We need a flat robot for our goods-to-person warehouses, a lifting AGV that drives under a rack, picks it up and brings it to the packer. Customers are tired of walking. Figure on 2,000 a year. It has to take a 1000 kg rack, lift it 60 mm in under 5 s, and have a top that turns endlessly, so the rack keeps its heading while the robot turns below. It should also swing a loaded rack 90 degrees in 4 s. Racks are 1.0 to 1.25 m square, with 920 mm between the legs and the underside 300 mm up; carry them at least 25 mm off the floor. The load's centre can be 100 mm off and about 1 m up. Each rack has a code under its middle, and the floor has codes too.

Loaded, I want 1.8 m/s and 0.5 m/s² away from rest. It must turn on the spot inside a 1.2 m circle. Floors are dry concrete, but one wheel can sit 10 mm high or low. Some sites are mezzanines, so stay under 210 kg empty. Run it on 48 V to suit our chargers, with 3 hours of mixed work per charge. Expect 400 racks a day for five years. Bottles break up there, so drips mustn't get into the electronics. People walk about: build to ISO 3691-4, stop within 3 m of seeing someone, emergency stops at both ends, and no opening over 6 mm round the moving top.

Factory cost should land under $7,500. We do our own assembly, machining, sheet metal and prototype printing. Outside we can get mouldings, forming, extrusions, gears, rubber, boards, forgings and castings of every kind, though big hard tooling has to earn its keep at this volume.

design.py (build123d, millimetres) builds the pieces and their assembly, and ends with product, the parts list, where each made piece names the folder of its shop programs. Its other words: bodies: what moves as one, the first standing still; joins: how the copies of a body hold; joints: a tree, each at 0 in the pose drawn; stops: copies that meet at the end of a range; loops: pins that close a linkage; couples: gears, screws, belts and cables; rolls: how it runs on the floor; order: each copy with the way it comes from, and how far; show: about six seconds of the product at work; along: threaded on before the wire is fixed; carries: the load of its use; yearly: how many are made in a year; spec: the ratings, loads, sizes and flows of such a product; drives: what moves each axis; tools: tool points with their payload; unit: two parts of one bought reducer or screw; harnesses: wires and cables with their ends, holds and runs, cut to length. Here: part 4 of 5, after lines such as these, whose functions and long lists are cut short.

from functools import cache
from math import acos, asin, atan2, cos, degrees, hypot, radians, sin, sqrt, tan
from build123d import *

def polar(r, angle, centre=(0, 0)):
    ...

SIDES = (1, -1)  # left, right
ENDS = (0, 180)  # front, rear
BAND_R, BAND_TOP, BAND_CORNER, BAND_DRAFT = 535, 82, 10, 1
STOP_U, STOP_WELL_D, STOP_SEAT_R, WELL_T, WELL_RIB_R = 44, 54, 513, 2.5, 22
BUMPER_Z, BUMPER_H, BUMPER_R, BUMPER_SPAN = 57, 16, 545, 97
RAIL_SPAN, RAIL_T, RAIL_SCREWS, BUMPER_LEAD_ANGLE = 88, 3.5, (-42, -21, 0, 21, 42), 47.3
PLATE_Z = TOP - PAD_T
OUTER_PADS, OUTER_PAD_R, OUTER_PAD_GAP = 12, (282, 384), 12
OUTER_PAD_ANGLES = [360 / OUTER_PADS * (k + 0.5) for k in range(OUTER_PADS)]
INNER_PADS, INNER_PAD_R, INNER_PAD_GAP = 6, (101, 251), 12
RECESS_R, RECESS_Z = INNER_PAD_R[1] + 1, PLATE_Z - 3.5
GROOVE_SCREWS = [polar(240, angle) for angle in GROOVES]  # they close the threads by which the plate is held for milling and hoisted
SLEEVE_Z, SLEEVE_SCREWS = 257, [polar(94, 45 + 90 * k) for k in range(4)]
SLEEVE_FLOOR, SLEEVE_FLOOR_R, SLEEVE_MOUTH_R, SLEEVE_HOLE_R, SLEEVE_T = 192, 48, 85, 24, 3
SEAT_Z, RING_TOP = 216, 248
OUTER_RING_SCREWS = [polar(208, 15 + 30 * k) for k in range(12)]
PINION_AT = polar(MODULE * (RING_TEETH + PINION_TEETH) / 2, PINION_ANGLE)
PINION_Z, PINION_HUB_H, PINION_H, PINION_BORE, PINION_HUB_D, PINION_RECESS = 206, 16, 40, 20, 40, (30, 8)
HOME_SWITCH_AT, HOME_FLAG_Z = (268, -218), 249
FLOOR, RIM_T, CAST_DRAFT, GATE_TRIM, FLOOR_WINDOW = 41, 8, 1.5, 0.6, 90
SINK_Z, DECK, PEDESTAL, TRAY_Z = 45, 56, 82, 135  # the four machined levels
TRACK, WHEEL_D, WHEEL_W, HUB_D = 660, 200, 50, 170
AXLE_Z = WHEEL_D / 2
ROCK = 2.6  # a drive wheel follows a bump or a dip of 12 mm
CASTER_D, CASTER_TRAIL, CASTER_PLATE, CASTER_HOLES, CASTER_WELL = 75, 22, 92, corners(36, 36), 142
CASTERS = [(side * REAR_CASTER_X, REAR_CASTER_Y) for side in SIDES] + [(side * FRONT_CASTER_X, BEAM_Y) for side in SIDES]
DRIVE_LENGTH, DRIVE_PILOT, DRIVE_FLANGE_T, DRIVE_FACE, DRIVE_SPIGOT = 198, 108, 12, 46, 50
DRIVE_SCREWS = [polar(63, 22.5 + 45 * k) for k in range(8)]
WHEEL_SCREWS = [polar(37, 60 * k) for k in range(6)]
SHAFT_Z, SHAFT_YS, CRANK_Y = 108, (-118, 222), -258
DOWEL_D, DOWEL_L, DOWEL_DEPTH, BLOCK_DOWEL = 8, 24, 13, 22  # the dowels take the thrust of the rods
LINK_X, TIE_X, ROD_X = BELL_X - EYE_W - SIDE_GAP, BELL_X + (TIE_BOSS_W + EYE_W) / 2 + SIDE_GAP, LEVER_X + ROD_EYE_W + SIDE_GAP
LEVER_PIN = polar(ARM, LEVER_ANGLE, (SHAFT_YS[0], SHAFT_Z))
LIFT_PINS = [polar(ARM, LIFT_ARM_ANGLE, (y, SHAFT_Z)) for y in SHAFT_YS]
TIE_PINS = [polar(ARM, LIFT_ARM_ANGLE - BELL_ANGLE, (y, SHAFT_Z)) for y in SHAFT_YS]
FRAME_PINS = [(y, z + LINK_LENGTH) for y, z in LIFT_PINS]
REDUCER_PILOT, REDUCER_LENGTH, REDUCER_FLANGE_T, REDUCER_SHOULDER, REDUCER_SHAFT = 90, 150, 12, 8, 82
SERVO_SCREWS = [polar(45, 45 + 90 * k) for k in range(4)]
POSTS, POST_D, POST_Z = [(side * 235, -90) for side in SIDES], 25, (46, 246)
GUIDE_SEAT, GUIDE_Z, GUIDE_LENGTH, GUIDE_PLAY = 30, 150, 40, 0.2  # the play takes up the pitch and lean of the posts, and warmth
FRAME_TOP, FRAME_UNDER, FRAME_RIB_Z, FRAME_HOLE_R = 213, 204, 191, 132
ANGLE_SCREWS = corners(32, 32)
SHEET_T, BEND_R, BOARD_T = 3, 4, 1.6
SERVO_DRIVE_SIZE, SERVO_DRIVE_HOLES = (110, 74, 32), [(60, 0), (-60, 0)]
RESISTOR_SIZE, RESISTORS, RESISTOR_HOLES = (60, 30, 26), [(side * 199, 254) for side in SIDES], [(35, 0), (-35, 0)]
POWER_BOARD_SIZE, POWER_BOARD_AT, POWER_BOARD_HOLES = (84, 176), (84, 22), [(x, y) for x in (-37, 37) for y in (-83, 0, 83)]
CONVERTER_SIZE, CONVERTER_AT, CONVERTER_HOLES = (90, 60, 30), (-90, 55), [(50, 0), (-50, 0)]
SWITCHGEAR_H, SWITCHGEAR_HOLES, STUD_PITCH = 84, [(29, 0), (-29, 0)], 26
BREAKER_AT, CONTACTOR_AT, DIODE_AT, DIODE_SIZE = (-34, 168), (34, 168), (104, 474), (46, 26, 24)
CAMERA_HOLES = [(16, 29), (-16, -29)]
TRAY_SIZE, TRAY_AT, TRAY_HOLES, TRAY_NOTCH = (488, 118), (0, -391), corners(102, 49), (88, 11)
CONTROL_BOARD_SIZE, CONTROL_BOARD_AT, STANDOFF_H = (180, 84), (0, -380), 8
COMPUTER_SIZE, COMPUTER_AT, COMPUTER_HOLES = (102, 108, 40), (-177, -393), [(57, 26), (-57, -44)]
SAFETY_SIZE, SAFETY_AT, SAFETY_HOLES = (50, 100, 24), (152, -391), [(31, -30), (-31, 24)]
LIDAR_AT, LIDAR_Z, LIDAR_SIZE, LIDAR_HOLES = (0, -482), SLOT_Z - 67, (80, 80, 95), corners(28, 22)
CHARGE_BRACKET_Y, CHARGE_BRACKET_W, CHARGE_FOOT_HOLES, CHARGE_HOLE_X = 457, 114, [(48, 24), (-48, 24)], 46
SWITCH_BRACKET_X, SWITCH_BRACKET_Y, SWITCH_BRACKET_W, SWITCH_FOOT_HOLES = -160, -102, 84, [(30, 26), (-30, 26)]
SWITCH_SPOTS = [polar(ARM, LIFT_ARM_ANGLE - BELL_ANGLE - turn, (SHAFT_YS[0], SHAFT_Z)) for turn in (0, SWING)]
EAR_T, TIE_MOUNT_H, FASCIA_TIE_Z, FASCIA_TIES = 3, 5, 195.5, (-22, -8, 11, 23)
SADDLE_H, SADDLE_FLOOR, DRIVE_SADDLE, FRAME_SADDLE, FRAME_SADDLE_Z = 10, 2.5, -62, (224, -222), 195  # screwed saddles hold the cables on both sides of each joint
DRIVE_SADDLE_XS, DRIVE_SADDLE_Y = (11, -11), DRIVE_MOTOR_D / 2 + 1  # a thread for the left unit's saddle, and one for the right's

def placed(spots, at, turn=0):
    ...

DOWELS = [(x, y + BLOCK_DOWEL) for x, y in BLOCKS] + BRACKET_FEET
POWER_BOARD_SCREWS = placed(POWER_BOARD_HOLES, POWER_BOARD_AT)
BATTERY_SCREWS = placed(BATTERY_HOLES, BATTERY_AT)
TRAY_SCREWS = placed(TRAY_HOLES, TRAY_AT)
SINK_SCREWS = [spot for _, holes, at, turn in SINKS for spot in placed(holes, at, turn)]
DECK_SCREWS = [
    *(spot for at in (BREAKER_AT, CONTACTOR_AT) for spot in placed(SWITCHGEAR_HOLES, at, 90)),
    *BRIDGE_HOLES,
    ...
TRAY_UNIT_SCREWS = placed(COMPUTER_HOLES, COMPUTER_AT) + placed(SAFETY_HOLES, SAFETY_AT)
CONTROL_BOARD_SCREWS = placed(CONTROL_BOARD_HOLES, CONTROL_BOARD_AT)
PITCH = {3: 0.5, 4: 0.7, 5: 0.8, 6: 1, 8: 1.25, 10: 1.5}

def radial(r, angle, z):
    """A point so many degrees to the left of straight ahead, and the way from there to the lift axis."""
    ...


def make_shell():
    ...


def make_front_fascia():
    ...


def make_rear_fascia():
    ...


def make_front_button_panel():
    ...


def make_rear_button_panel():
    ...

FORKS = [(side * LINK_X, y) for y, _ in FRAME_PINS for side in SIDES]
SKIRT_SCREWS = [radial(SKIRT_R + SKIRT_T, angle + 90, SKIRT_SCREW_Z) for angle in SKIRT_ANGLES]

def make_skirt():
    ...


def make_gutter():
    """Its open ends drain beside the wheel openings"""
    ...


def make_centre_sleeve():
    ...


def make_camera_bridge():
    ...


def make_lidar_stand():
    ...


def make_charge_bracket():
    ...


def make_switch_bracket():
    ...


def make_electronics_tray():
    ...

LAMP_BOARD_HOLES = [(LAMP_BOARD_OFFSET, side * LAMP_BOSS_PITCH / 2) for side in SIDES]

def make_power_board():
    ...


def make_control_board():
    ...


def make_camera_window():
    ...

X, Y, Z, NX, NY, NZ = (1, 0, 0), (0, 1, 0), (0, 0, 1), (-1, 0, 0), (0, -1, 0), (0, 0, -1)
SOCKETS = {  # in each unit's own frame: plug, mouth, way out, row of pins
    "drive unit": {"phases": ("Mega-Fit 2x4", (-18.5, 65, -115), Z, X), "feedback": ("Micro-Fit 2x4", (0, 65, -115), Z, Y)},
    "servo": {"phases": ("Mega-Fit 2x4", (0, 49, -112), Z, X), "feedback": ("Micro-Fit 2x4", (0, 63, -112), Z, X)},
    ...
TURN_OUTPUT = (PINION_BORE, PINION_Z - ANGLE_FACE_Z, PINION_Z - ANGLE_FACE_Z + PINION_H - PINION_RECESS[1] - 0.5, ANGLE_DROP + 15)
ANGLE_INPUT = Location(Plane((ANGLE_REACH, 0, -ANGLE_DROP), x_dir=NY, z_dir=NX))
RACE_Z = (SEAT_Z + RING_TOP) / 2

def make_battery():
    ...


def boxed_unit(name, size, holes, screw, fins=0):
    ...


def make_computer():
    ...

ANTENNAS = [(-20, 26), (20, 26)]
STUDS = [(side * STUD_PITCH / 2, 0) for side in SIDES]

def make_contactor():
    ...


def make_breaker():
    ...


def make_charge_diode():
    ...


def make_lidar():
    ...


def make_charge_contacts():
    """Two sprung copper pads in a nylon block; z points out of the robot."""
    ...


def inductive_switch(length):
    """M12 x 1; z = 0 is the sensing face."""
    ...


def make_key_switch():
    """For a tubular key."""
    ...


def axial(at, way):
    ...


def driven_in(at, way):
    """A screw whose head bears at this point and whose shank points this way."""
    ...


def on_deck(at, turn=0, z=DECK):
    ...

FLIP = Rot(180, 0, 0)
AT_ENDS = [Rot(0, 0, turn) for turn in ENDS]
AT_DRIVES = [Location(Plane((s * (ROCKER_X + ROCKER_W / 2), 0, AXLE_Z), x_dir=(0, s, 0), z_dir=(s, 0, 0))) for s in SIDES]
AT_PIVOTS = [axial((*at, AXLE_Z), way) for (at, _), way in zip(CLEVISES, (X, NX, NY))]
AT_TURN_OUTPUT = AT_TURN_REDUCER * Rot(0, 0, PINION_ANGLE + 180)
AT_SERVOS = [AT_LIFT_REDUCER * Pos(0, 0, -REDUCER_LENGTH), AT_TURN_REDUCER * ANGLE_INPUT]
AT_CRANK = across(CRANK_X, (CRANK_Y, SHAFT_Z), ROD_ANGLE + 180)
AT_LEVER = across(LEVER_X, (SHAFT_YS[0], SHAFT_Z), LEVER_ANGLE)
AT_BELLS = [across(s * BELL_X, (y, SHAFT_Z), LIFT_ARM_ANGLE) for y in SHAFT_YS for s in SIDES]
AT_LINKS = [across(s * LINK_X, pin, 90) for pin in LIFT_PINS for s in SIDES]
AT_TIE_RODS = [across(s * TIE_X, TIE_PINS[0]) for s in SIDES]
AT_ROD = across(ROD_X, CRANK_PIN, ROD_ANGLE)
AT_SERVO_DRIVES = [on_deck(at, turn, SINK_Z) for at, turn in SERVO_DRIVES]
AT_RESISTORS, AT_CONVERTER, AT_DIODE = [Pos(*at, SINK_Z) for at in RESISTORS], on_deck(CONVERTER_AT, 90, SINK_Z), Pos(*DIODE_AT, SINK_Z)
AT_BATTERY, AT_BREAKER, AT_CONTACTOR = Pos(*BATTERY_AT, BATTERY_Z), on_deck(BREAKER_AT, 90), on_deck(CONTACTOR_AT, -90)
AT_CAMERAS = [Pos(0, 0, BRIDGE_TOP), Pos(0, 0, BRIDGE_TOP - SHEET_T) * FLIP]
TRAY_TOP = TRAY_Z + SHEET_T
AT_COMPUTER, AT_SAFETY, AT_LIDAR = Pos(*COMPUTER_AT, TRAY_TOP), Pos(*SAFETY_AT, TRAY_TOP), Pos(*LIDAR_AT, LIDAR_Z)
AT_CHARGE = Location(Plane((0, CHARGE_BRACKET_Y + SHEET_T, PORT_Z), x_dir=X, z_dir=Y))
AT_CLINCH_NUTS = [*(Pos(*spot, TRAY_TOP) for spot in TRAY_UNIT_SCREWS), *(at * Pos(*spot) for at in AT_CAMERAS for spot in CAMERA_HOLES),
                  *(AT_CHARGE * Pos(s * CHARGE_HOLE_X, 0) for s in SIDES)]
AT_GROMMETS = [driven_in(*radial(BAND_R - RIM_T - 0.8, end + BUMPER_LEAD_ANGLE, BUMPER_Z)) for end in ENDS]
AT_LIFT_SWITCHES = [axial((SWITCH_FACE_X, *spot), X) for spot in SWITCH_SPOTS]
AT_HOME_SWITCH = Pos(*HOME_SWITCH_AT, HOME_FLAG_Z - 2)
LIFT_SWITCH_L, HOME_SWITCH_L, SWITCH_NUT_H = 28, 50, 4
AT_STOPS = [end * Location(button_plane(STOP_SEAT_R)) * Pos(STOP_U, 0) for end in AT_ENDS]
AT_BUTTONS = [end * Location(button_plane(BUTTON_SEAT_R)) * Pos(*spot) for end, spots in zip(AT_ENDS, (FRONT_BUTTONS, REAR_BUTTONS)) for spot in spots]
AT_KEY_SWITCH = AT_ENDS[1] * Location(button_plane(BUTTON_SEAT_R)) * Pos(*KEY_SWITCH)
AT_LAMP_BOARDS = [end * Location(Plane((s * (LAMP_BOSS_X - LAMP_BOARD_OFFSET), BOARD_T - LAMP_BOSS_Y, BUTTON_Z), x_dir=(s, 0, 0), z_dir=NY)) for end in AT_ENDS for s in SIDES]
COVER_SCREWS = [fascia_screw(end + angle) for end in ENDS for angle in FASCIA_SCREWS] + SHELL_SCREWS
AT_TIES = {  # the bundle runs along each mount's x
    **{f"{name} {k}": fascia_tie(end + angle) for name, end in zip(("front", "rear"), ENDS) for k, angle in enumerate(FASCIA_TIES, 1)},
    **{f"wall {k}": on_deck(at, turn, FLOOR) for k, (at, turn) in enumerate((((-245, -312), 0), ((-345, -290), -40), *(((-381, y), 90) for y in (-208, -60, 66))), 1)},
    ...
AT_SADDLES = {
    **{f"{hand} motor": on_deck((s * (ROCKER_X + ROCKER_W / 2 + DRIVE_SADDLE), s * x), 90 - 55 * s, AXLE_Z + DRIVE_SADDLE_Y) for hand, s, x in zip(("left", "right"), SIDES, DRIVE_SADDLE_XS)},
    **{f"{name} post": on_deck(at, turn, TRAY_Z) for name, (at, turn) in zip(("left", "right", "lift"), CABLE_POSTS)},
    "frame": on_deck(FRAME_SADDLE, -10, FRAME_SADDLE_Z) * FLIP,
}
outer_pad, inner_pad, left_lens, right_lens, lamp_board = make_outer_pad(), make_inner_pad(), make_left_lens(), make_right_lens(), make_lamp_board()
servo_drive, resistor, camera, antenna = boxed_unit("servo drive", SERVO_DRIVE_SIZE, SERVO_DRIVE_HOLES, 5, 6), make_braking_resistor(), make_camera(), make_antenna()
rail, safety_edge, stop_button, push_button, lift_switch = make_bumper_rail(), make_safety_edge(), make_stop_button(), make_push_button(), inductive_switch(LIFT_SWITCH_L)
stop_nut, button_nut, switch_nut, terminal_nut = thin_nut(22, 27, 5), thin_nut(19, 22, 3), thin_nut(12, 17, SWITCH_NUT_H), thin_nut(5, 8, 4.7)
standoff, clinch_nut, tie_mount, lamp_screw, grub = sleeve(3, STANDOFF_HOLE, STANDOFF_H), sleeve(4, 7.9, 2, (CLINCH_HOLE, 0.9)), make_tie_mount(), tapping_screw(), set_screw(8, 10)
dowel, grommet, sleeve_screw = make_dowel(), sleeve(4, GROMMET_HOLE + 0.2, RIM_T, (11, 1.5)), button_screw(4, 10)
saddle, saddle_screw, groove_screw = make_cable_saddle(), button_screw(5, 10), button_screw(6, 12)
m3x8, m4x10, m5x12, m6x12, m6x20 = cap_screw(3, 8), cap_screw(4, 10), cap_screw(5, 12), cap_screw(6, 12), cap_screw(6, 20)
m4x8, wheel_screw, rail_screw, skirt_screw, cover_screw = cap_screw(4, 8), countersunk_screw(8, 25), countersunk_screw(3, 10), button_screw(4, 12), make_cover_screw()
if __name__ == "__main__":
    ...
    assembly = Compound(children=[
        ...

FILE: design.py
        *[on_deck((0, 0), angle, PLATE_Z) * outer_pad for angle in OUTER_PAD_ANGLES],  # Outer pad
        *[on_deck((0, 0), 360 / INNER_PADS * k, RECESS_Z) * inner_pad for k in range(INNER_PADS)],  # Inner pad
        *[Pos(*spot, RECESS_Z) * groove_screw for spot in GROOVE_SCREWS],  # Groove screw
        Location() * make_centre_sleeve(),  # Centre sleeve-1
        *[Pos(*spot, SLEEVE_Z + SLEEVE_T) * sleeve_screw for spot in SLEEVE_SCREWS],  # Sleeve screw
        Pos(0, 0, SLEEVE_FLOOR + SLEEVE_T) * make_camera_window(),  # Camera window-1
        Location() * make_skirt(),  # Skirt-1
        Location() * make_gutter(),  # Gutter-1
        *[driven_in(*hole) * skirt_screw for hole in SKIRT_SCREWS],  # Skirt screw
        Location() * make_shell(),  # Shell-1
        AT_ENDS[0] * make_front_fascia(),  # Front fascia-1
        AT_ENDS[1] * make_rear_fascia(),  # Rear fascia-1
        *[driven_in(*hole) * cover_screw for hole in COVER_SCREWS],  # Cover screw
        *[end * left_lens for end in AT_ENDS],  # Left lens
        *[end * right_lens for end in AT_ENDS],  # Right lens
        *[at * lamp_board for at in AT_LAMP_BOARDS],  # Lamp board
        *[at * Pos(*spot) * FLIP * lamp_screw for at in AT_LAMP_BOARDS for spot in LAMP_BOARD_HOLES],  # Lamp screw
        AT_ENDS[0] * make_front_button_panel(),  # Front button panel-1
        AT_ENDS[1] * make_rear_button_panel(),  # Rear button panel-1
        *[at * stop_button for at in AT_STOPS],  # Stop button
        *[at * Pos(0, 0, -WELL_T) * FLIP * stop_nut for at in AT_STOPS],  # Stop nut
        *[at * push_button for at in AT_BUTTONS],  # Push button
        *[at * Pos(0, 0, -WELL_T) * FLIP * button_nut for at in (*AT_BUTTONS, AT_KEY_SWITCH)],  # Button nut
        AT_KEY_SWITCH * make_key_switch(),  # Key switch-1
        *[end * Pos(0, 0, BUMPER_Z) * rail for end in AT_ENDS],  # Bumper rail
        *[driven_in(*radial(BAND_R + RAIL_T - 0.04, end + angle, BUMPER_Z)) * rail_screw for end in ENDS for angle in RAIL_SCREWS],  # Rail screw
        *[end * Pos(0, 0, BUMPER_Z) * safety_edge for end in AT_ENDS],  # Safety edge
        *[at * grommet for at in AT_GROMMETS],  # Grommet
        *[at * tie_mount for at in AT_TIES.values()],  # Tie mount
        *[at * saddle for at in AT_SADDLES.values()],  # Cable saddle
        *[at * Pos(0, 0, SADDLE_FLOOR) * saddle_screw for at in AT_SADDLES.values()],  # Saddle screw
        AT_BATTERY * make_battery(),  # Battery-1
        *[Pos(*spot, DECK + EAR_T) * m6x12 for spot in BATTERY_SCREWS],  # Battery screw
        *[at * servo_drive for at in AT_SERVO_DRIVES],  # Servo drive
        AT_CONVERTER * boxed_unit("converter", CONVERTER_SIZE, CONVERTER_HOLES, 5, 7),  # Converter-1
        AT_BREAKER * make_breaker(),  # Breaker-1
        AT_CONTACTOR * make_contactor(),  # Contactor-1
        AT_DIODE * make_charge_diode(),  # Charge diode-1
        *[at * resistor for at in AT_RESISTORS],  # Braking resistor
        *[Pos(*spot, SINK_Z + EAR_T) * m5x12 for spot in SINK_SCREWS],  # Pad screw
        *[at * Pos(*stud, top + 2) * terminal_nut for at, top in ((AT_BREAKER, SWITCHGEAR_H), (AT_CONTACTOR, SWITCHGEAR_H), (AT_DIODE, DIODE_SIZE[2])) for stud in STUDS],  # Terminal nut
        on_deck(POWER_BOARD_AT) * make_power_board(),  # Power board-1
        on_deck((0, 0)) * make_camera_bridge(),  # Camera bridge-1
        *[at * camera for at in AT_CAMERAS],  # Camera
        *[at * Pos(*spot, EAR_T) * m4x8 for at in AT_CAMERAS for spot in CAMERA_HOLES],  # Camera screw
        on_deck(LIDAR_AT, -90) * make_lidar_stand(),  # Lidar stand-1
        AT_LIDAR * make_lidar(),  # Lidar-1
        *[Pos(*spot, LIDAR_Z - SHEET_T) * FLIP * m4x10 for spot in placed(LIDAR_HOLES, LIDAR_AT)],  # Lidar screw
        on_deck((0, CHARGE_BRACKET_Y)) * make_charge_bracket(),  # Charge bracket-1
        AT_CHARGE * make_charge_contacts(),  # Charge contacts-1
        *[AT_CHARGE * Pos(s * CHARGE_HOLE_X, 0, EAR_T) * m4x8 for s in SIDES],  # Contact screw
        on_deck((SWITCH_BRACKET_X, SWITCH_BRACKET_Y), 90) * make_switch_bracket(),  # Switch bracket-1
        *[at * lift_switch for at in AT_LIFT_SWITCHES],  # Lift switch
        AT_HOME_SWITCH * inductive_switch(HOME_SWITCH_L),  # Home switch-1
        *[axial((SWITCH_BRACKET_X - back, *spot), X) * switch_nut for spot in SWITCH_SPOTS for back in (0, SHEET_T + SWITCH_NUT_H)],  # Switch nut
        Pos(*HOME_SWITCH_AT, FRAME_TOP) * switch_nut,  # Switch nut-5
        *[Pos(*spot, DECK + EAR_T) * m5x12 for spot in DECK_SCREWS],  # Deck screw
        Pos(*TRAY_AT, TRAY_Z) * make_electronics_tray(),  # Electronics tray-1
        *[Pos(*spot, TRAY_TOP) * m5x12 for spot in TRAY_SCREWS],  # Tray screw
        *[Pos(*spot, TRAY_Z) * standoff for spot in CONTROL_BOARD_SCREWS],  # Standoff
        *[at * Pos(0, 0, -SHEET_T) * FLIP * clinch_nut for at in AT_CLINCH_NUTS],  # Clinch nut
        Pos(*CONTROL_BOARD_AT, TRAY_Z + STANDOFF_H) * make_control_board(),  # Control board-1
        *[Pos(*spot, z + BOARD_T) * m3x8 for spots, z in ((POWER_BOARD_SCREWS, DECK), (CONTROL_BOARD_SCREWS, TRAY_Z + STANDOFF_H)) for spot in spots],  # Board screw
        AT_COMPUTER * make_computer(),  # Computer-1
        *[AT_COMPUTER * axial((-COMPUTER_SIZE[0] / 2, *spot), NX) * antenna for spot in ANTENNAS],  # Antenna
        AT_SAFETY * boxed_unit("safety", SAFETY_SIZE, SAFETY_HOLES, 4),  # Safety controller-1
        *[Pos(*spot, TRAY_TOP + EAR_T) * m4x8 for spot in TRAY_UNIT_SCREWS],  # Unit screw
    ])


# ================================================================ Parts list
def n(name, first=1, last=None):
    """The copies of a piece from first to last."""
    return [f"{name}-{k}" for k in range(first, (last or first) + 1)]


def share(name, k, each):
    """The copies that belong to the k-th of several like groups."""
    return n(name, (k - 1) * each + 1, k * each)


def thread(d, start, end, male=False, pitch=None):
    return {"male": male, "d": d, "pitch": pitch or PITCH[d], "from": list(start), "to": list(end)}


def taps(d, spots, z0, z1, at=Location()):
    return [thread(d, (at * Pos(*spot, z0)).position, (at * Pos(*spot, z1)).position) for spot in spots]


def studs(top):
    return [thread(5, (*spot, top), (*spot, top + 9), True) for spot in STUDS]


def unit(name, grams, finish, material="steel", threads=None, **words):
    return {"bought": name, "grams": grams, "finish": finish, "material": material, **({"threads": threads} if threads else {}), **words}


SILVER, CHARCOAL, PLATE_GREY, CYAN = "#c4c6ca paint", "#28282a plastic", "#3a3a3c paint", "#10bff0 plastic"
MADE = {  # A356 is in the T6 temper, the ductile iron is GJS-500-7, and 42CrMo4 is quenched and tempered before it is cut
    "Chassis": ("aluminium A356", SILVER), "Upper frame": ("aluminium A356", "aluminium"), "Turntable plate": ("aluminium A356", PLATE_GREY),
    **dict.fromkeys(("Left rocker", "Right rocker", "Caster beam", "Bearing block", "Lift bracket"), ("ductile iron", "dark grey paint")),
    "Wheel hub": ("cast iron", "blackened steel"), "Bearing spacer": ("mild steel S235", "steel"),
    "Tyre": ("rubber", "#e0b400 rubber"),
    **dict.fromkeys(("Link", "Tie rod", "Connecting rod"), ("steel C45", "zinc steel")),
    **dict.fromkeys(("Bell crank", "Lever"), ("alloy steel 42CrMo4", "zinc steel")),
    **dict.fromkeys(("Front cross shaft", "Rear cross shaft", "Pinion"), ("alloy steel 42CrMo4", "blackened steel")),
    **dict.fromkeys(("Crank", "Arm pin", "Lever pin", "Fork pin", "Pivot pin", "Guide post"), ("case-hardening steel 16MnCr5", "steel")),
    **dict.fromkeys(("Outer pad", "Inner pad"), ("rubber NBR", "#444446 rubber")),
    "Shell": ("ABS", SILVER), "Skirt": ("aluminium 5052-H32", "#28282a paint"), "Centre sleeve": ("ABS", "black plastic"),
    **dict.fromkeys(("Front fascia", "Rear fascia", "Front button panel", "Rear button panel"), ("PC-ABS", CHARCOAL)),
    **dict.fromkeys(("Left lens", "Right lens"), ("PC", CYAN)),
    "Bumper rail": ("aluminium 6063-T6", "aluminium"), "Electronics tray": ("aluminium 5052-H32", "aluminium"),
    **dict.fromkeys(("Camera bridge", "Lidar stand", "Charge bracket", "Switch bracket"), ("mild steel S235", "zinc steel")),
    **dict.fromkeys(("Power board", "Control board", "Lamp board"), ("FR4", "green plastic")),
    "Tie pin": ("case-hardening steel 16MnCr5", "steel"), "Gutter": ("aluminium 6063-T6", "aluminium"),
}
STANDARD = {  # screws are of class 8.8 or better; all that go into metal are set with medium thread locker, but for the terminals
    "ISO4762 M3x8": ("Board screw",), "ISO4762 M4x10": ("Lidar screw",), "ISO4762 M4x8": ("Unit screw", "Camera screw", "Contact screw"), "ISO7380 M4x10": ("Sleeve screw",),
    "ISO4762 M5x12": ("Deck screw", "Pad screw", "Tray screw"), "ISO4762 M6x12": ("Battery screw",), "ISO4762 M6x20": ("Motor screw", "Gearbox screw"),
    "ISO4762 M8x16": ("Caster screw",), "ISO4762 M8x25": ("Plate screw",), "ISO4762 M8x35": ("Drive screw", "Ring screw"), "ISO4762 M8x100": ("Rocker stop screw",),
    "ISO4762 M10x30": ("Reducer screw",), "ISO4762 M10x40": ("Bracket screw",), "ISO4762 M10x45": ("Block screw",),
    "ISO7380 M4x12": ("Skirt screw",), "ISO7380 M5x10": ("Saddle screw",), "ISO7380 M6x12": ("Groove screw",), "ISO7380 M8x16": ("Pinion screw",),
    "ISO10642 M3x10": ("Rail screw",), "ISO10642 M8x25": ("Wheel screw",), "ISO4026 M5x10": ("Pin screw",), "ISO4026 M8x10": ("Set screw",), "TAPPING 2.9x9.5": ("Lamp screw",),
    "ISO4032 M5": ("Terminal nut",), "CLINCH M4": ("Clinch nut",), f"STANDOFF M3x{STANDOFF_H}": ("Standoff",), f"ISO2338 {DOWEL_D}x{DOWEL_L}": ("Dowel",),
}
WHEEL_DRIVE = "wheel drive 198 long: servo motor of 110 frame, 48 V 1000 W 3000 rpm (3500 at most), with 24 V brake, encoder and planetary gearbox 16:1"
SERVO = "servo motor 48 V 750 W 3000 rpm with 24 V brake and absolute encoder, 80 flange"
LIFT_REDUCER = "planetary reducer 200:1, 450 N m in cyclic duty, long shaft"
TURN_REDUCER = "right-angle planetary reducer 20:1, 60 N m"
SLEWING_RING = "sealed four-point slewing ring bearing 340 x 456, gear m3 z150"
CASTER = "twin-wheel swivel castor 75 mm, 400 kg"
BOUGHT = {
    "Drive unit": unit(WHEEL_DRIVE, 6800, "black paint", threads=[thread(5, *((x, DRIVE_SADDLE_Y - depth, DRIVE_SADDLE) for depth in (0, 9))) for x in DRIVE_SADDLE_XS]),
    "Drive flange": unit(WHEEL_DRIVE, 1700, "steel", threads=taps(8, WHEEL_SCREWS, DRIVE_FACE, DRIVE_FACE - 18.5)),
    "Servo motor": unit(SERVO, 2700, "black paint"), "Servo rotor": unit(SERVO, 800, "steel"),
    "Lift reducer": unit(LIFT_REDUCER, 7600, "aluminium", threads=taps(6, SERVO_SCREWS, -REDUCER_LENGTH, 13 - REDUCER_LENGTH)),
    "Lift reducer output": unit(LIFT_REDUCER, 1500, "steel"), "Lift reducer input": unit(LIFT_REDUCER, 270, "steel"),
    "Turntable reducer": unit(TURN_REDUCER, 3200, "aluminium", threads=taps(6, ANGLE_SCREWS, 0, -14) + taps(6, SERVO_SCREWS, 0, 13, ANGLE_INPUT)),
    "Turntable reducer output": unit(TURN_REDUCER, 900, "steel", threads=taps(8, [(0, 0)], TURN_OUTPUT[2], TURN_OUTPUT[2] - 19)),
    "Turntable reducer input": unit(TURN_REDUCER, 230, "steel"),
    "Slewing inner ring": unit(SLEWING_RING, 5800, "steel"),
    "Slewing gear ring": unit(SLEWING_RING, 7600, "steel", threads=taps(8, OUTER_RING_SCREWS, RING_TOP, RING_TOP - 20)),
    "Caster plate": unit(CASTER, 500, "zinc steel"), "Caster fork": unit(CASTER, 700, "zinc steel"), "Caster wheels": unit(CASTER, 750, "#b03020 plastic"),
    "Pivot bush": unit("flanged wrapped plain bush 25 x 28 x 16.5, PTFE lined", 20, "bronze", "bronze"),
    "Guide bush": unit("flanged sintered bronze bush 25 x 30 x 43", 70, "bronze", "bronze"),
    "Shaft bush": unit("wrapped plain bush 30 x 34 x 24", 37, "bronze", "bronze"), "Eye bearing": unit("needle bearing HK2020-2RS", 24, "steel"),
    "Rod bearing": unit("needle bearing HK2530-2RS", 47, "steel"), "Crank bearing": unit("needle bearing RNA4910-2RS", 160, "steel"),
    "Crank circlip": unit("circlip DIN 471 58 x 2", 12, "blackened steel", "spring steel", flexible=True),
    "Pivot circlip": unit("circlip DIN 471 25 x 1.2", 2, "blackened steel", "spring steel", flexible=True),
    "Pin circlip": unit("circlip DIN 471 20 x 1.2", 1.5, "blackened steel", "spring steel", flexible=True),
    "Bell crank key": unit("parallel key DIN 6885 B 12 x 8 x 32", 24, "steel"), "Lever key": unit("parallel key DIN 6885 A 14 x 9 x 63", 59, "steel"),
    "Crank key": unit("parallel key DIN 6885 A 10 x 8 x 70", 43, "steel"), "Pinion key": unit("parallel key DIN 6885 A 6 x 6 x 25", 7, "steel"),
    "Cover screw": unit("button head screw with collar ISO 7380-2 M5 x 16, A2, hex socket 3", 3.4, "stainless steel", "stainless steel", [thread(5, (0, 0, 0), (0, 0, -16), True)]),
    "Pinion washer": unit("wide washer DIN 9021 8.4", 6, "zinc steel"),
    "Tie mount": unit("self-adhesive cable tie mount 13 x 19", 0.7, "white plastic", "plastic"),
    "Cable saddle": unit("screw-on cable tie mount 16 x 22", 2, "black plastic", "plastic"),
    "Grommet": unit("rubber cable grommet 4 x 8 x 8", 0.6, "black rubber", "rubber"), "Camera window": unit("toughened glass disc 70 x 2", 19, "clear", "glass"),
    "Buffer": unit("polyurethane buffer 40 x 25, 90 Shore A, with M8 stud", 58, "#b03020 rubber", "rubber", [thread(8, (0, 0, 0), (0, 0, -10), True)]),
    "Rocker stop ring": unit("polyurethane buffer ring 32 x 13.5 x 16, 90 Shore A", 13, "#b03020 rubber", "rubber"),
    "Rocker stop sleeve": unit("steel spacer sleeve 8.4 x 14 x 80", 62, "zinc steel"), "Rocker stop washer": unit("thick washer 8.4 x 30 x 4", 20, "zinc steel"),
    "Safety edge": unit("pressure-sensitive safety edge 16 x 10, 8k2, with lead", 130, "black rubber", "rubber"),
    "Battery": unit("LiFePO4 battery pack 48 V 36 Ah in a drip-proof case sealed behind its sockets, with protection circuit, thermistors, remote switch input and a 40 A fused charge branch that wakes it", 15500, "#30508c paint"),
    "Servo drive": unit("servo drive 48 V 25 A, 50 A peak, CANopen, safe torque off and safe speed, brake output, braking chopper", 380, "black paint", "aluminium"),
    "Braking resistor": unit("braking resistor 2.2 ohm, 1.5 kJ a stop, aluminium housed, with leads", 110, "aluminium", "aluminium"),
    "Charge diode": unit("blocking diode module 100 V 80 A, insulated base", 80, "black plastic", "plastic", studs(DIODE_SIZE[2])),
    "Converter": unit("DC converter 48 V to 24 V 240 W", 280, "aluminium", "aluminium"),
    "Breaker": unit("DC circuit breaker 80 V 63 A", 120, "black plastic", "plastic", studs(SWITCHGEAR_H)),
    "Contactor": unit("DC contactor 100 A, coil 24 V, with mirror contact", 260, "black plastic", "plastic", studs(SWITCHGEAR_H)),
    "Computer": unit("fanless computer 24 V 15 W with CAN, inertial sensor and Wi-Fi", 650, "dark grey paint", "aluminium",
                     [thread(6.35, (-COMPUTER_SIZE[0] / 2, *s), (-COMPUTER_SIZE[0] / 2 - 7, *s), True, 0.706) for s in ANTENNAS]),
    "Antenna": unit("Wi-Fi stub antenna, SMA", 7, "black plastic", "plastic", [thread(6.35, (0, 0, 0), (0, 0, 7.5), False, 0.706)]),
    "Safety controller": unit("two-channel safety controller 24 V 3 W, PL d, with CANopen Safety", 170, "yellow plastic", "plastic"),
    "Camera": unit("USB code camera 5 V 2 W with ring light", 130, "black paint", "aluminium"),
    "Lidar": unit("safety laser scanner 24 V 6 W, PL d, 5 m protective field, two OSSD outputs, with leads", 800, "dark grey plastic", "aluminium", taps(4, LIDAR_HOLES, 0, 9)),
    "Charge contacts": unit("sprung charging contact block, 2 poles 60 V 50 A, with leads", 140, "black plastic", "plastic"),
    "Lift switch": unit("inductive switch M12 24 V, 4 mm range, short, with lead", 20, "chrome", "brass", [thread(12, (0, 0, -1), (0, 0, -LIFT_SWITCH_L), True, 1)]),
    "Home switch": unit("inductive switch M12 24 V, 4 mm range on all metals, with lead", 30, "chrome", "brass", [thread(12, (0, 0, -1), (0, 0, -HOME_SWITCH_L), True, 1)]),
    "Switch nut": unit("sensor nut M12 x 1", 4, "chrome", "brass", [thread(12, (0, 0, 0), (0, 0, SWITCH_NUT_H), False, 1)]),
    "Stop button": unit("emergency stop button 22 mm, 40 mm mushroom, 2 NC 24 V", 45, "#c8202c plastic", "plastic", [thread(22, (0, 0, 0), (0, 0, -16), True, 1)]),
    "Stop nut": unit("panel nut M22 x 1", 3, "black plastic", "plastic", [thread(22, (0, 0, 0), (0, 0, 5), False, 1)]),
    "Push button": unit("metal push button 19 mm 24 V", 22, "stainless steel", "stainless steel", [thread(19, (0, 0, 0), (0, 0, -14), True, 1)]),
    "Key switch": unit("tubular key switch 19 mm 24 V", 28, "stainless steel", "stainless steel", [thread(19, (0, 0, 0), (0, 0, -14), True, 1)]),
    "Button nut": unit("panel nut M19 x 1", 3, "chrome", "brass", [thread(19, (0, 0, 0), (0, 0, 3), False, 1)]),
}

# ================================================================ Bodies and joints
HANDS, CORNERS = ("left", "right"), ("front left", "front right", "rear left", "rear right")
CASTER_NAMES = CORNERS[2:] + CORNERS[:2]
CARRIERS = ("left rocker", "right rocker", "beam", "beam")
ARMS = ["Left rocker-1", "Right rocker-1", "Caster beam-1"]
BODIES = {
    "chassis": ["Chassis-1"],
    **{f"{hand} rocker": [ARMS[k - 1]] + n("Drive unit", k) + share("Drive screw", k, 8) + share("Pivot bush", k, 2) + n("Caster plate", k) + share("Caster screw", k, 4)
       + n("Cable saddle", k) + n("Saddle screw", k) for k, hand in enumerate(HANDS, 1)},
    **{f"{hand} wheel": n("Drive flange", k) + n("Wheel hub", k) + n("Tyre", k) + share("Wheel screw", k, 6) for k, hand in enumerate(HANDS, 1)},
    "beam": n("Caster beam") + n("Pivot bush", 5, 6) + n("Caster plate", 3, 4) + n("Caster screw", 9, 16),
    **{f"{corner} fork": n("Caster fork", k) for k, corner in enumerate(CASTER_NAMES, 1)},
    **{f"{corner} caster": n("Caster wheels", k) for k, corner in enumerate(CASTER_NAMES, 1)},
    "lift rotor": ["Servo rotor-1", "Lift reducer input-1"],
    "crank": ["Lift reducer output-1", "Crank-1", "Crank key-1", "Set screw-2", "Pivot circlip-8", "Crank circlip-1"],
    "connecting rod": n("Connecting rod") + n("Rod bearing", 1, 2),
    "front shaft": ["Front cross shaft-1", "Lever-1", *n("Lever key", 1, 2), "Set screw-1", *n("Bell crank", 1, 2), *n("Bell crank key", 1, 4),
                    "Lever pin-1", "Pivot circlip-7", *n("Arm pin", 1, 2), *n("Tie pin", 1, 2), *n("Pin circlip", 1, 2), *n("Pin circlip", 5, 6)],
    "rear shaft": ["Rear cross shaft-1", *n("Bell crank", 3, 4), *n("Bell crank key", 5, 8), *n("Arm pin", 3, 4), *n("Tie pin", 3, 4), *n("Pin circlip", 3, 4), *n("Pin circlip", 7, 8)],
    **{f"{hand} tie rod": n("Tie rod", k) + share("Eye bearing", k + 4, 2) for k, hand in enumerate(HANDS, 1)},
    **{f"{corner} link": n("Link", k) + share("Eye bearing", k, 2) for k, corner in enumerate(CORNERS, 1)},
    "upper frame": ["Upper frame-1", "Slewing inner ring-1", "Turntable reducer-1", "Servo motor-2", "Skirt-1", "Gutter-1", "Home switch-1", "Switch nut-5", "Cable saddle-6", "Saddle screw-6", *n("Guide bush", 1, 2),
                    *n("Fork pin", 1, 4), *n("Pin circlip", 9, 12), *n("Pin screw", 4, 7), *n("Motor screw", 5, 8), *n("Gearbox screw", 1, 4), *n("Ring screw", 1, 12), *n("Skirt screw", 1, 6)],
    "turntable rotor": ["Servo rotor-2", "Turntable reducer input-1"],
    "pinion": ["Turntable reducer output-1", "Pinion-1", "Pinion key-1", "Pinion washer-1", "Pinion screw-1"],
    "turntable": ["Turntable plate-1", "Slewing gear ring-1", "Centre sleeve-1", "Camera window-1", *n("Plate screw", 1, 12), *n("Sleeve screw", 1, 4),
                  *n("Outer pad", 1, OUTER_PADS), *n("Inner pad", 1, INNER_PADS), *n("Groove screw", 1, INNER_PADS)],
}


def hinge(moves, on, at, axis, name=None, **words):
    return {"name": name or moves, "type": "hinge", "on": on, "moves": moves, "at": list(at), "axis": list(axis), **words}


JOINTS = [
    # the floor sets the rockers and the beam, and they leave their level place only where it is uneven
    *(hinge(body, "chassis", at.position, axis, range=[-ROCK, ROCK], holds_by="load") for body, at, axis in zip(CARRIERS, AT_PIVOTS, (X, X, Y))),
    *(hinge(f"{hand} wheel", f"{hand} rocker", (s * TRACK / 2, 0, AXLE_Z), X) for hand, s in zip(HANDS, SIDES)),
    *(hinge(f"{corner} fork", carrier, (*at, 90), Z, f"{corner} swivel") for corner, carrier, at in zip(CASTER_NAMES, CARRIERS, CASTERS)),
    *(hinge(f"{corner} caster", f"{corner} fork", (x, y + CASTER_TRAIL, CASTER_D / 2), X) for corner, (x, y) in zip(CASTER_NAMES, CASTERS)),
    hinge("crank", "chassis", AT_CRANK.position, X, "lift crank", range=[0, 180]),
    hinge("lift rotor", "chassis", AT_SERVOS[0].position, X),
    hinge("connecting rod", "crank", AT_ROD.position, X),
    *(hinge(f"{end} shaft", "chassis", (0, y, SHAFT_Z), X) for end, y in zip(("front", "rear"), SHAFT_YS)),
    *(hinge(f"{hand} tie rod", "front shaft", at.position, X) for hand, at in zip(HANDS, AT_TIE_RODS)),
    *(hinge(f"{corner} link", f"{corner.split()[0]} shaft", at.position, X) for corner, at in zip(CORNERS, AT_LINKS)),
    {"name": "lift", "type": "slide", "on": "chassis", "moves": "upper frame", "at": [*POSTS[0], GUIDE_Z + GUIDE_LENGTH / 2], "axis": Z},  # the crank's dead centres end its stroke
    hinge("turntable", "upper frame", (0, 0, RACE_Z), Z),
    hinge("pinion", "upper frame", (*PINION_AT, PINION_Z), Z),
    hinge("turntable rotor", "upper frame", AT_SERVOS[1].position, X),
]
LOOPS = [
    {"between": ["connecting rod", "front shaft"], "at": [ROD_X, *LEVER_PIN], "axis": X},
    *({"between": [f"{hand} tie rod", "rear shaft"], "at": [s * TIE_X, *TIE_PINS[1]], "axis": X} for hand, s in zip(HANDS, SIDES)),
    *({"between": [f"{corner} link", "upper frame"], "at": [*fork, FRAME_PINS[0][1]], "axis": X} for corner, fork in zip(CORNERS, FORKS)),
]
RODS = n("Link", 1, 4) + n("Tie rod", 1, 2) + n("Connecting rod")
ROD_BEARINGS = dict(zip(RODS, [*(share("Eye bearing", k, 2) for k in range(1, 7)), n("Rod bearing", 1, 2)]))
TIE_BASES = {"front": "Front fascia-1", "rear": "Rear fascia-1", "reducer": "Lift reducer-1", "bracket": "Lift reducer-1", "servo": "Servo motor-1",
             "tray": "Electronics tray-1", "breaker": "Breaker-1", "bridge": "Camera bridge-1"}
TIE_MOUNTS = {f"Tie mount-{k}": TIE_BASES.get(name.split()[0], "Chassis-1") for k, name in enumerate(AT_TIES, 1)}
JOINS = [
    *([mount, base, "glue"] for mount, base in TIE_MOUNTS.items()),
    # plain bushes are sold oversize for an H7 seat and are drawn as fitted
    *([bush, arm, "press"] for k, arm in enumerate(ARMS, 1) for bush in share("Pivot bush", k, 2)),
    *([bearing, rod, "press"] for rod, bearings in ROD_BEARINGS.items() for bearing in bearings),
    *([bearing, "Lift bracket-1", "press"] for bearing in n("Crank bearing", 1, 2)),
    *([ring, f"Rocker stop sleeve-{k}", "press"] for k in (1, 2) for ring in share("Rocker stop ring", k, 2)),
    *([f"Shaft bush-{k}", f"Bearing block-{k}", "press"] for k in range(1, 5)),
    *([pin, arm, "press"] for pin, arm in zip(n("Arm pin", 1, 4) + n("Tie pin", 1, 4) + n("Lever pin"), 2 * n("Bell crank", 1, 4) + n("Lever"))),
    # circlips are spread with pliers and spring into their grooves
    *([clip, pin, "snap"] for clip, pin in zip(n("Pin circlip", 1, 12), n("Arm pin", 1, 4) + n("Tie pin", 1, 4) + n("Fork pin", 1, 4))),
    ["Pivot circlip-7", "Lever pin-1", "snap"], ["Pivot circlip-8", "Crank-1", "snap"], ["Crank circlip-1", "Crank-1", "snap"],
    *([clip, f"Pivot pin-{k}", "snap"] for k in (1, 2, 3) for clip in share("Pivot circlip", k, 2)),
    # standoffs and nuts are clinched into the sheet
    *([part, "Electronics tray-1", "press"] for part in n("Standoff", 1, 6) + n("Clinch nut", 1, 4)),
    *([nut, sheet, "press"] for nut, sheet in zip(n("Clinch nut", 5, 10), 4 * n("Camera bridge") + 2 * n("Charge bracket"))),
    *([grommet, "Chassis-1", "press"] for grommet in n("Grommet", 1, 2)),
    *([dowel, "Chassis-1", "press"] for dowel in n("Dowel", 1, len(DOWELS))),  # m6 in H7 and shut in by the foot above; drawn at its nominal size
    ["Camera window-1", "Centre sleeve-1", "glue"],
    # the pads are self-adhesive; the inner ones peel off to bare the plate's screws
    *([pad_copy, "Turntable plate-1", "glue"] for pad_copy in n("Outer pad", 1, OUTER_PADS) + n("Inner pad", 1, INNER_PADS)),
    *(join for k, end in enumerate(("Front", "Rear"), 1) for join in (
        [f"Tyre-{k}", f"Wheel hub-{k}", "overmould"], [f"Guide post-{k}", "Chassis-1", "press"], [f"Guide bush-{k}", "Upper frame-1", "press"],
        [f"Left lens-{k}", f"{end} fascia-1", "glue"], [f"Right lens-{k}", f"{end} fascia-1", "glue"], [f"{end} button panel-1", f"{end} fascia-1", "glue"],
        [f"Safety edge-{k}", f"Bumper rail-{k}", "snap"])),
]


# ================================================================ Order of assembly
# Service: the key switch turns the pack's output off from outside. The centre sleeve lifts out after four screws, which opens the way to fuses, breaker
# and cameras. Shell, fascias and skirt come off with the plate in place. With the lift down and the charge bracket unscrewed, the battery lifts 62
# and goes out to the rear; with the lift raised, a rocker with its wheel and caster goes out to the side once its stop screw and pin are drawn.
def put(copies, way=Z, travel=60):
    return {"put": [copies] if isinstance(copies, str) else copies, "from": [round(v, 4) for v in way], "travel": travel}


def group(name, base, *steps):
    return {"group": name, "steps": [{"put": [base] if isinstance(base, str) else base}, *steps]}


def way_of(at, way=Z):
    """A direction of a placed piece, in the robot's frame."""
    return (at * Pos(*way)).position - at.position


def mounts_on(*bases):
    return [mount for mount, base in TIE_MOUNTS.items() if base in bases]


def caster_steps(k):
    return [put(n("Caster plate", k) + n("Caster fork", k) + n("Caster wheels", k), NZ), put(share("Caster screw", k, 4), NZ, 22)]


def bush_steps(k):
    return [put(bush, way_of(AT_PIVOTS[k - 1]) * s, 20) for bush, s in zip(share("Pivot bush", k, 2), SIDES)]


def key_steps(keys, at):
    return [put(key, way_of(at, way), 15) for key, way in zip(keys, (X, NX))]

def running_gear_steps():
    steps = [put(n("Buffer", 1, 2) + n("Dowel", 1, len(DOWELS)) + ["Rocker stop ring-1", "Rocker stop ring-3"], travel=100), *(put(f"Grommet-{k}", way_of(at, NZ), 12) for k, at in enumerate(AT_GROMMETS, 1))]
    for k, (hand, out, inward) in enumerate(zip(HANDS, (X, NX), (NX, X)), 1):
        drive_screws = [{"put": [screw], "path": [[36 * inward[0], 0, 0], [round(v, 3) for v in way_of(AT_DRIVES[k - 1], (*spot, 0))]]} for screw, spot in zip(share("Drive screw", k, 8), DRIVE_SCREWS)]
        steps += [group(f"{hand} wheel", f"Wheel hub-{k}", {"put": n("Tyre", k), "in_place": "poured"}),
                  group(f"{hand} rocker", ARMS[k - 1], *bush_steps(k), put(n("Drive unit", k) + n("Drive flange", k), inward, 100), *drive_screws,
                        put(f"@{hand} wheel", out), put(share("Wheel screw", k, 6), out, 30), *caster_steps(k), put(f"Cable saddle-{k}"), put(f"Saddle screw-{k}")),
                  group(f"{hand} stop", f"Rocker stop sleeve-{k}", put(f"Rocker stop ring-{2 * k}", travel=20))]
    steps.append(group("beam", "Caster beam-1", *bush_steps(3), *caster_steps(3), *caster_steps(4)))
    for k, (carrier, at) in enumerate(zip(CARRIERS, AT_PIVOTS), 1):
        steps += [put(f"@{carrier}", travel=200), put(f"Pivot pin-{k}", way_of(at), 90), *(put(clip, way_of(at) * s, 8) for clip, s in zip(share("Pivot circlip", k, 2), SIDES))]
    return [*steps, put(n("Pin screw", 1, 3), travel=100), *(put(f"@{hand} stop", travel=150) for hand in HANDS),
            put(n("Rocker stop washer", 1, 2), travel=100), put(n("Rocker stop screw", 1, 2), travel=170)]


def lift_steps():
    steps = [group(rod.lower(), rod, put(bearings, X, 35)) for rod, bearings in ROD_BEARINGS.items()]
    on_shaft = []
    for k, (out, inward) in enumerate(2 * ((X, NX), (NX, X)), 1):
        link = [put(f"@link-{k}", inward, 28), put(f"Pin circlip-{k}", inward, 8)] * (k > 1)  # the front left link waits for the connecting rod
        steps += [group(f"block {k}", f"Bearing block-{k}", put(f"Shaft bush-{k}", out, 30)),
                  group(f"bell crank {k}", f"Bell crank-{k}", put(f"Arm pin-{k}", out), put(f"Tie pin-{k}", inward), *link)]
        on_shaft.append([*key_steps(share("Bell crank key", k, 2), AT_BELLS[0]), put(f"@bell crank {k}", out, 70), put(f"@block {k}", out, 40)])
    steps += [
        group("lever", "Lever-1", put("Lever pin-1", NX, 70)),
        group("front shaft", "Front cross shaft-1", *key_steps(n("Lever key", 1, 2), AT_LEVER), put("@lever", X, 170), put("Set screw-1", way_of(AT_LEVER, Y), 20), *on_shaft[0], *on_shaft[1]),
        group("rear shaft", "Rear cross shaft-1", *on_shaft[2], *on_shaft[3]),
        group("lift reducer", ["Lift reducer-1", "Lift reducer output-1", "Lift reducer input-1"], put("Crank key-1", way_of(AT_CRANK, NX), 15)),
        group("lift drive", "Lift bracket-1", put("Crank bearing-1", NX), put("Bearing spacer-1", X), put("Crank bearing-2", X), put("Crank-1", X, 80), put("Crank circlip-1", NX, 20),
              put("@lift reducer", NX, 100), put(n("Reducer screw", 1, 4), NX, 35), put("Set screw-2", way_of(AT_CRANK, NY), 25),
              put(["Servo motor-1", "Servo rotor-1"], NX), put(n("Motor screw", 1, 4), NX, 25)),
        put("@lift drive", travel=150), put(n("Bracket screw", 1, 4), travel=100),
        put("@front shaft", travel=150), put("@rear shaft", travel=150), put(n("Block screw", 1, 8), travel=100),
        put("@tie rod-1", X, 27), put("@tie rod-2", NX, 27), put(["Pin circlip-5", "Pin circlip-7"], X, 8), put(["Pin circlip-6", "Pin circlip-8"], NX, 8),
        put("@connecting rod-1", X, 38), put(n("Pivot circlip", 7, 8), X, 8),
        {"put": ["@link-1"], "turn": {"at": [LINK_X, *LIFT_PINS[0]], "axis": X, "angle": 45}, "path": [[-27, 0, 0], [0, -100, 100]]}, put("Pin circlip-1", NX, 8),
    ]
    return steps


def deck_steps():
    return [put([*n("Servo drive", 1, 4), *n("Braking resistor", 1, 2), "Contactor-1", "Charge diode-1", "Breaker-1", "Converter-1", "Power board-1", *n("Cable saddle", 3, 5)], travel=150),
            put(n("Pad screw", 1, len(SINK_SCREWS)) + n("Deck screw", 1, 4) + n("Board screw", 1, 6) + n("Saddle screw", 3, 5), travel=150), put(mounts_on("Chassis-1"), travel=150)]


def electrical_steps():
    return [
        group("charge bracket", "Charge bracket-1", put(n("Clinch nut", 9, 10), NY, 15)),
        group("cameras", "Camera bridge-1", put(n("Clinch nut", 5, 6), NZ, 90), put(n("Clinch nut", 7, 8)),
              put("Camera-1"), put(n("Camera screw", 1, 2)), put("Camera-2", NZ, 90), put(n("Camera screw", 3, 4), NZ, 90)),
        group("lidar", "Lidar stand-1", put("Lidar-1"), put(n("Lidar screw", 1, 4), NZ, 70)),
        group("lift switches", "Switch bracket-1", put(n("Lift switch", 1, 2), NX), put(["Switch nut-1", "Switch nut-3"], X, 20), put(["Switch nut-2", "Switch nut-4"], NX, 20)),
        group("tray", "Electronics tray-1", put(n("Standoff", 1, 6) + n("Clinch nut", 1, 4), NZ, 15), put(["Control board-1", "Computer-1", "Safety controller-1"]),
              put(n("Board screw", 7, 12) + n("Unit screw", 1, 4)), put(n("Antenna", 1, 2), NX, 15)),
        *(put(f"@{name}", travel=150) for name in ("cameras", "lidar", "lift switches", "tray", "charge bracket")),
        put(n("Deck screw", 5, len(DECK_SCREWS)) + n("Tray screw", 1, 4), travel=150),
        put(mounts_on("Lift reducer-1", "Servo motor-1", "Electronics tray-1", "Breaker-1", "Camera bridge-1"), travel=80),
        put("Charge contacts-1", Y), put(n("Contact screw", 1, 2), Y), put("Battery-1", travel=160), put(n("Battery screw", 1, 4), travel=150),
        put(n("Terminal nut", 1, 6)),  # over the lugs of the cables
    ]


def frame_steps():
    return [
        group("upper frame", "Upper frame-1", put(n("Guide bush", 1, 2), NZ), put("Home switch-1"), put("Switch nut-5"), put("Cable saddle-6", NZ), put("Saddle screw-6", NZ),
              put(["Turntable reducer-1", "Turntable reducer output-1", "Turntable reducer input-1"], NZ, 100), put(n("Gearbox screw", 1, 4)),
              put(["Servo motor-2", "Servo rotor-2"], X), put(n("Motor screw", 5, 8), X, 25), put("Pinion key-1", way_of(AT_TURN_OUTPUT, X), 10),
              put("Pinion-1"), put("Pinion washer-1"), put("Pinion screw-1")),
        put("@upper frame", travel=200), put("Fork pin-1", X, 400), put("Fork pin-2", NX, 400),
        *({"put": [pin], "path": [[-52 * s, 0, 0], [0, -85, 0], [0, 0, 120]]} for pin, s in zip(n("Fork pin", 3, 4), SIDES)), put(n("Pin screw", 4, 7), travel=100),
        put(["Pin circlip-9", "Pin circlip-12"], NX, 8), put(["Pin circlip-10", "Pin circlip-11"], X, 8),
        put(["Slewing inner ring-1", "Slewing gear ring-1"]), put(n("Ring screw", 1, 12)),
    ]


def cover_steps():
    steps = []
    for k, (end, at, nuts, key) in enumerate(zip(("Front", "Rear"), AT_ENDS, ((1, 2), (3, 5)), ([], n("Key switch"))), 1):
        out, face = way_of(at, NY), way_of(AT_STOPS[k - 1])
        steps += [put(f"Bumper rail-{k}", out),
                  *(put(screw, -Vector(radial(1, ENDS[k - 1] + angle, 0)[1]), 15) for screw, angle in zip(share("Rail screw", k, 5), RAIL_SCREWS)),
                  put(f"Safety edge-{k}", out),
                  group(f"{end.lower()} fascia", f"{end} fascia-1", put([f"Left lens-{k}", f"Right lens-{k}"], out, 200), put(f"{end} button panel-1", out),
                        put(n("Stop button", k) + share("Push button", k, 2) + key, face), put(n("Stop nut", k) + n("Button nut", *nuts), -face),
                        put(share("Lamp board", k, 2) + mounts_on(f"{end} fascia-1"), -out, 120), put(share("Lamp screw", k, 4), -out, 120)),
                  put(f"@{end.lower()} fascia", out + Vector(0, 0, 0.06), 330)]
    screws = [put(screw, -Vector(way), 20) for screw, (_, way) in zip(n("Cover screw", 1, 8), COVER_SCREWS)]
    return [*steps, *screws[:4], put("Gutter-1", travel=80), put("Skirt-1", travel=80), *(put(screw, -Vector(way), 15) for screw, (_, way) in zip(n("Skirt screw", 1, 6), SKIRT_SCREWS)),
            put("Shell-1", travel=230), *screws[4:], put("Turntable plate-1", travel=100), put(n("Plate screw", 1, 12)),
            put(n("Groove screw", 1, INNER_PADS)), put(n("Outer pad", 1, OUTER_PADS) + n("Inner pad", 1, INNER_PADS)),
            group("sleeve", "Centre sleeve-1", put("Camera window-1", travel=80)), put("@sleeve", travel=100), put(n("Sleeve screw", 1, 4))]


# ================================================================ Connectors of the boards
DRIVE_PINS = "BUS{0} BUS{0} BUS{0} +24VD{0} CANH STO1 GND GND GND GND CANL STO2"
TRUNK_PINS = "+24V +24V CANH STO1 K1 EDM VBUS GND GND CANL STO2 WAKE GND GND"
LAMP_PINS = "+24V RED GREEN BLUE"
CONNECTORS = {  # kind, place on the board, turn, nets from pin 1 on (- is an open pin)
    "Power board": {
        "J1": ("terminal block", (-14, 73), 0, "GND BAT"), "J2": ("terminal block", (14, 73), 0, "BAT BUS"),
        "J3": ("Mini-Fit 2x6", (22, 36), 0, DRIVE_PINS.format(1)), "J4": ("Mini-Fit 2x6", (-22, 36), 180, DRIVE_PINS.format(2)),
        "J5": ("Mini-Fit 2x6", (-18, -72), 0, DRIVE_PINS.format(3)), "J6": ("Mini-Fit 2x6", (8, -22), 0, DRIVE_PINS.format(4)),
        "J7": ("Mini-Fit 2x2", (-30, 14), 0, "CONV +24VC GND GND"), "J8": ("Micro-Fit 2x7", (-20, -40), 0, TRUNK_PINS),
        "J9": ("Micro-Fit 2x4", (-34, 60), 90, "CANH WAKE - - CANL GND - -"), "J10": ("Micro-Fit 2x2", (33, 60), 0, "K1 +24V GND EDM"),
    },
    "Control board": {
        "J1": ("Micro-Fit 2x7", (-16, 24), 0, TRUNK_PINS),
        "J2": ("Micro-Fit 2x11", (68, -8), 90, "+24V TEST1 STOP1 EDGE1 EDGES STO1 K1 ENABLE OSSD1 FIELD1 CANH GND TEST2 STOP2 EDGE2 RESET STO2 EDM SAFE OSSD2 FIELD2 CANL"),
        "J3": ("Micro-Fit 2x8", (12, -28), 0, f"{LAMP_PINS} TEST1 TEST2 START RESET {LAMP_PINS} LINK1 LINK2 GND +24V"),
        "J4": ("Micro-Fit 2x9", (-50, 24), 0, f"{LAMP_PINS} LINK1 LINK2 WAKE RESET BRAKE {LAMP_PINS} STOP1 STOP2 GND +24V GND"),
        "J5": ("Micro-Fit 2x2", (-72, -8), 90, "+24V CANH GND CANL"), "J6": ("Micro-Fit 2x3", (46, -28), 0, "+24V FIELD1 OSSD1 GND FIELD2 OSSD2"),
        "J7": ("Micro-Fit 2x1", (68, 30), 0, "EDGE1 EDGES"), "J8": ("Micro-Fit 2x1", (-76, 20), 0, "EDGE2 EDGES"),
    },
    "Lamp board": {"J1": ("JST XH 4", (-9, 0), 90, LAMP_PINS)},
}


# ================================================================ Wiring
# 48 V: battery, 63 A breaker, power board; from there a 7.5 A fuse to the converter, and the main contactor and a fuse each to the four drives.
#   Both wheels at their rated point take 2 x 24.5 A, 52 A with the converter. Lift and turntable, 18.5 A each, work only while the robot stands or turns on the spot.
#   Each drive limits its supply current to these figures, so a wheel has its peak torque up to half speed.
#   A relay charges the drives' capacitors through a resistor before the contactor closes, and empties them after it has opened.
#   What the pack can't take back in braking, the wheel drives' choppers burn in the two resistors.
# 24 V, 10 A: converter, power board; from there a 1.5 A fuse to each drive's logic, brake and switches, and a 2.5 A fuse and the trunk to the control board,
#   which feeds computer, scanner, safety controller and lamps. 3.3 V is made on the control board; the cameras take 5 V from the computer's USB.
# Each motor has its drive, with two wires for each phase, a frame wire and a screened cable for encoder and brake. The frame wire goes on to a lug under the screw
#   that holds the drive's case on its bare pad of the chassis; the screen's drain has a pin at both ends, which motor and drive bond to their cases.
#   The lift's end switches and the turntable's home switch go to the inputs of their drives.
#   Drives, battery, control board, safety controller and computer share one CAN bus, a twisted pair in every harness, ended on both boards.
# Both stop buttons lie in series on two channels; they, the two safety edges and the scanner's two outputs (OSSD1, OSSD2) go to the safety controller,
#   which has the wheels' safe speed from their drives and picks the scanner's field by it (FIELD1, FIELD2). On a stop it watches the drives ramp down (SS1),
#   then takes their torque off (STO1, STO2) and drops the main contactor (K1), whose mirror contact it reads (EDM). The brakes close without current, at standstill.
# The key switch at the rear (WAKE) turns the pack's output on and off.
# Charging: contacts, blocking diode, the battery's fused charge socket. The contacts are dead when undocked, and a flat pack charges with everything else off.
#   Both SB50 plugs of the pack have plus on pin 1 and minus on pin 2; their housings are keyed apart by colour.
COLOURS = {"BAT": "red", "BUS": "red", "CONV": "red", **dict.fromkeys(("+24V", "+24VC", "+24VD"), "orange"), "GND": "black", "CANH": "yellow", "CANL": "green", "RED": "red", "GREEN": "green", "BLUE": "blue",
           "STO": "violet", "TEST": "brown", "LINK": "brown", "STOP": "brown", "EDGE": "grey"}


def xyz(vector):
    return [round(v, 3) + 0.0 for v in vector]


def wire_end(copy, by, at, spot, out, row=None, **words):
    """An end on a placed copy; spot, out and row are in the piece's own frame."""
    return {"on": copy, "by": by, "at": xyz((at * Pos(*spot)).position), "out": xyz(way_of(at, out)), **({"row": xyz(way_of(at, row))} if row else {}), **words}


def plug(copy, at, unit_name, socket_name, **words):
    by, *place = SOCKETS[unit_name][socket_name]
    return wire_end(copy, by, at, *place, **words)


def stud(copy, at, k, angle, top=SWITCHGEAR_H):
    return wire_end(copy, "ring M5", Pos((at * Pos(*STUDS[k], top)).position), (0, 0, 0), (*polar(1, angle), 0), Z)


def header(board, ref, copy=1, **words):
    return {"board": f"{board} board-{copy}", "ref": ref, **words}


def drive_plug(k, socket_name, **words):
    return plug(f"Servo drive-{k}", AT_SERVO_DRIVES[k - 1], "servo drive", socket_name, **words)


def inline(pair, out, mate):
    """One half of a plug pair that lies on the floor by the right wall."""
    by, spot = {"fascia": ("Micro-Fit 2x9", (-367, 145)), "edge": ("Micro-Fit 2x1", (-388, 150))}[pair]
    return wire_end("Chassis-1", by, Location(), (*spot, FLOOR + 3.8), out, X, mates=mate)


def tie(copy, at, height):
    return {"tie": copy, "at": xyz((at * Pos(0, 0, height)).position), "along": xyz(way_of(at, X))}


def ties(bundle, *names):
    """Cable ties round a bundle of this diameter, on the mounts and saddles of these names."""
    return {name: tie(f"{piece}-{k}", at, height + bundle / 2) for piece, places, height in (("Tie mount", AT_TIES, TIE_MOUNT_H), ("Cable saddle", AT_SADDLES, SADDLE_H))
            for k, (name, at) in enumerate(places.items(), 1) if name in names}


def wire(net, start, end, size="AWG24", amps=0.1):
    return [net, start, end, f"{size} {COLOURS.get(net.rstrip('1234'), 'white')}", amps]


def pins_of(board, ref):
    return [(pin, net) for pin, net in enumerate(CONNECTORS[f"{board} board"][ref][3].split(), 1) if net != "-"]


def harness(name, after, ends, runs, wires=(), holds=None, cables=()):
    return {"name": name, "after": after, "ends": ends, "holds": holds or {}, "runs": runs, "wires": list(wires), "cables": list(cables)}


def braided(*via):
    return {"via": list(via), "cover": "braid"}


def twisted(*via):
    return {"via": list(via), "cover": "twisted"}


LAID = "Battery screw-1"  # the chassis is wired before the upper frame goes on
CAN = ("CANH", "CANL")
HEAVY, CHARGING = "16 mm2 silicone", "10 mm2 silicone"
MAIN_AMPS, DRIVE_AMPS, CHARGE_AMPS = 52, (24.5, 24.5, 18.5, 18.5), 36
AXES = ("Left wheel", "Right wheel", "Lift", "Turntable")
MOTORS = [*((f"Drive unit-{k}", at, "drive unit") for k, at in enumerate(AT_DRIVES, 1)), *((f"Servo motor-{k}", at, "servo") for k, at in enumerate(AT_SERVOS, 1))]


def can_pair(board, ref, end):
    return {"kind": "2x0.22 twisted pair, CAN, 120 ohm", "d": 2.8, "from": "board", "to": end,
            "cores": [[net, str(pin), str(pin), COLOURS[net], 0.1] for pin, net in pins_of(board, ref) if net in CAN]}


def drive_supply(k, *via):
    sizes = {**dict.fromkeys((1, 2, 3, 7, 8, 9), ("AWG16 silicone", round(DRIVE_AMPS[k - 1] / 3, 1))), 4: ("AWG20", 0.8), 10: ("AWG20", 0.8)}
    return harness(f"{AXES[k - 1]} drive supply", LAID, {"board": header("Power", f"J{k + 2}"), "drive": drive_plug(k, "supply")}, [braided("board", *via, "drive")],
                   [wire(net, f"board.{pin}", f"drive.{pin}", *sizes.get(pin, ())) for pin, net in pins_of("Power", f"J{k + 2}") if net not in CAN], ties(11, *via),
                   [can_pair("Power", f"J{k + 2}", "drive")])


def motor_cable(k, held, tails, after=LAID, ends=None, runs=(), cables=()):
    """held: the way from the tie at the motor to the tie at the drive; tails: the free ways to the phase and feedback plugs of the motor, then of the drive."""
    cores = (("5V", "red", 0.1), ("DATA+", "yellow", 0.01), ("BRAKE+", "brown", 0.5), ("SCREEN", "bare", 0), ("0V", "black", 0.1), ("DATA-", "green", 0.01), ("BRAKE-", "blue", 0.5))
    phases = [[f"{phase}{k}", f"motor.{pin + 4 * row}", f"phases.{pin + 4 * row}", f"AWG16 silicone {colour}", DRIVE_AMPS[k - 1] / 2]
              for row in (0, 1) for pin, (phase, colour) in enumerate((("U", "yellow"), ("V", "green"), ("W", "blue")), 1)]
    drive = AT_SERVO_DRIVES[k - 1]
    lug = wire_end(f"Pad screw-{2 * k - 1}", "ring M5", drive, (*SERVO_DRIVE_HOLES[0], EAR_T), NY, Z)
    return harness(
        f"{AXES[k - 1]} motor cable", after,
        {"motor": plug(*MOTORS[k - 1], "phases"), "encoder": plug(*MOTORS[k - 1], "feedback"), "phases": drive_plug(k, "phases"), "feedback": drive_plug(k, "feedback"), "lug": lug, **(ends or {})},
        [["motor", *tails[0], held[0]], ["encoder", *tails[1], held[0]], *[braided(*held)] * (len(held) > 1), [held[-1], *tails[2], "phases"], [held[-1], *tails[3], "feedback"],
         ["phases", 125, *(xyz((drive * Pos(*spot)).position) for spot in ((40, -25, 68), (59, -36, 22))), "lug"], *runs],
        [*phases, *(["FRAME", *pins, "AWG16 silicone green-yellow"] for pins in (("motor.4", "phases.4"), ("phases.4", "lug.1")))], ties(11, *held),
        [{"kind": "3x2x0.14 screened robot cable with drain wire", "d": 4.6, "from": "encoder", "to": "feedback",
          "cores": [[f"M{k} {net}", str(pin), str(pin), colour, amps] for pin, (net, colour, amps) in enumerate(cores, 1)]}, *cables])


def resistor_lead(k, *via):
    ends = {"resistor": wire_end(f"Braking resistor-{k}", "lead", AT_RESISTORS[k - 1], (-24, 0, RESISTOR_SIZE[2]), Z, X), "drive": drive_plug(k, "chopper")}
    return harness(f"{AXES[k - 1]} resistor lead", LAID, ends, [["resistor", *via, "drive"]],
                   [wire(f"RB{k}{pole}", f"resistor.{pin}", f"drive.{pin}", "AWG16 silicone", 4) for pin, pole in enumerate("+-", 1)])


def switch_lead(k, end, first_pin):
    cores = ((f"+24VD{k}", "brown"), (end.upper(), "black"), ("GND", "blue"))
    return {"kind": "3x0.14 robot cable", "d": 3.2, "from": end, "to": "inputs", "cores": [[net, str(c + 1), str(first_pin + c), colour, 0.02] for c, (net, colour) in enumerate(cores)]}
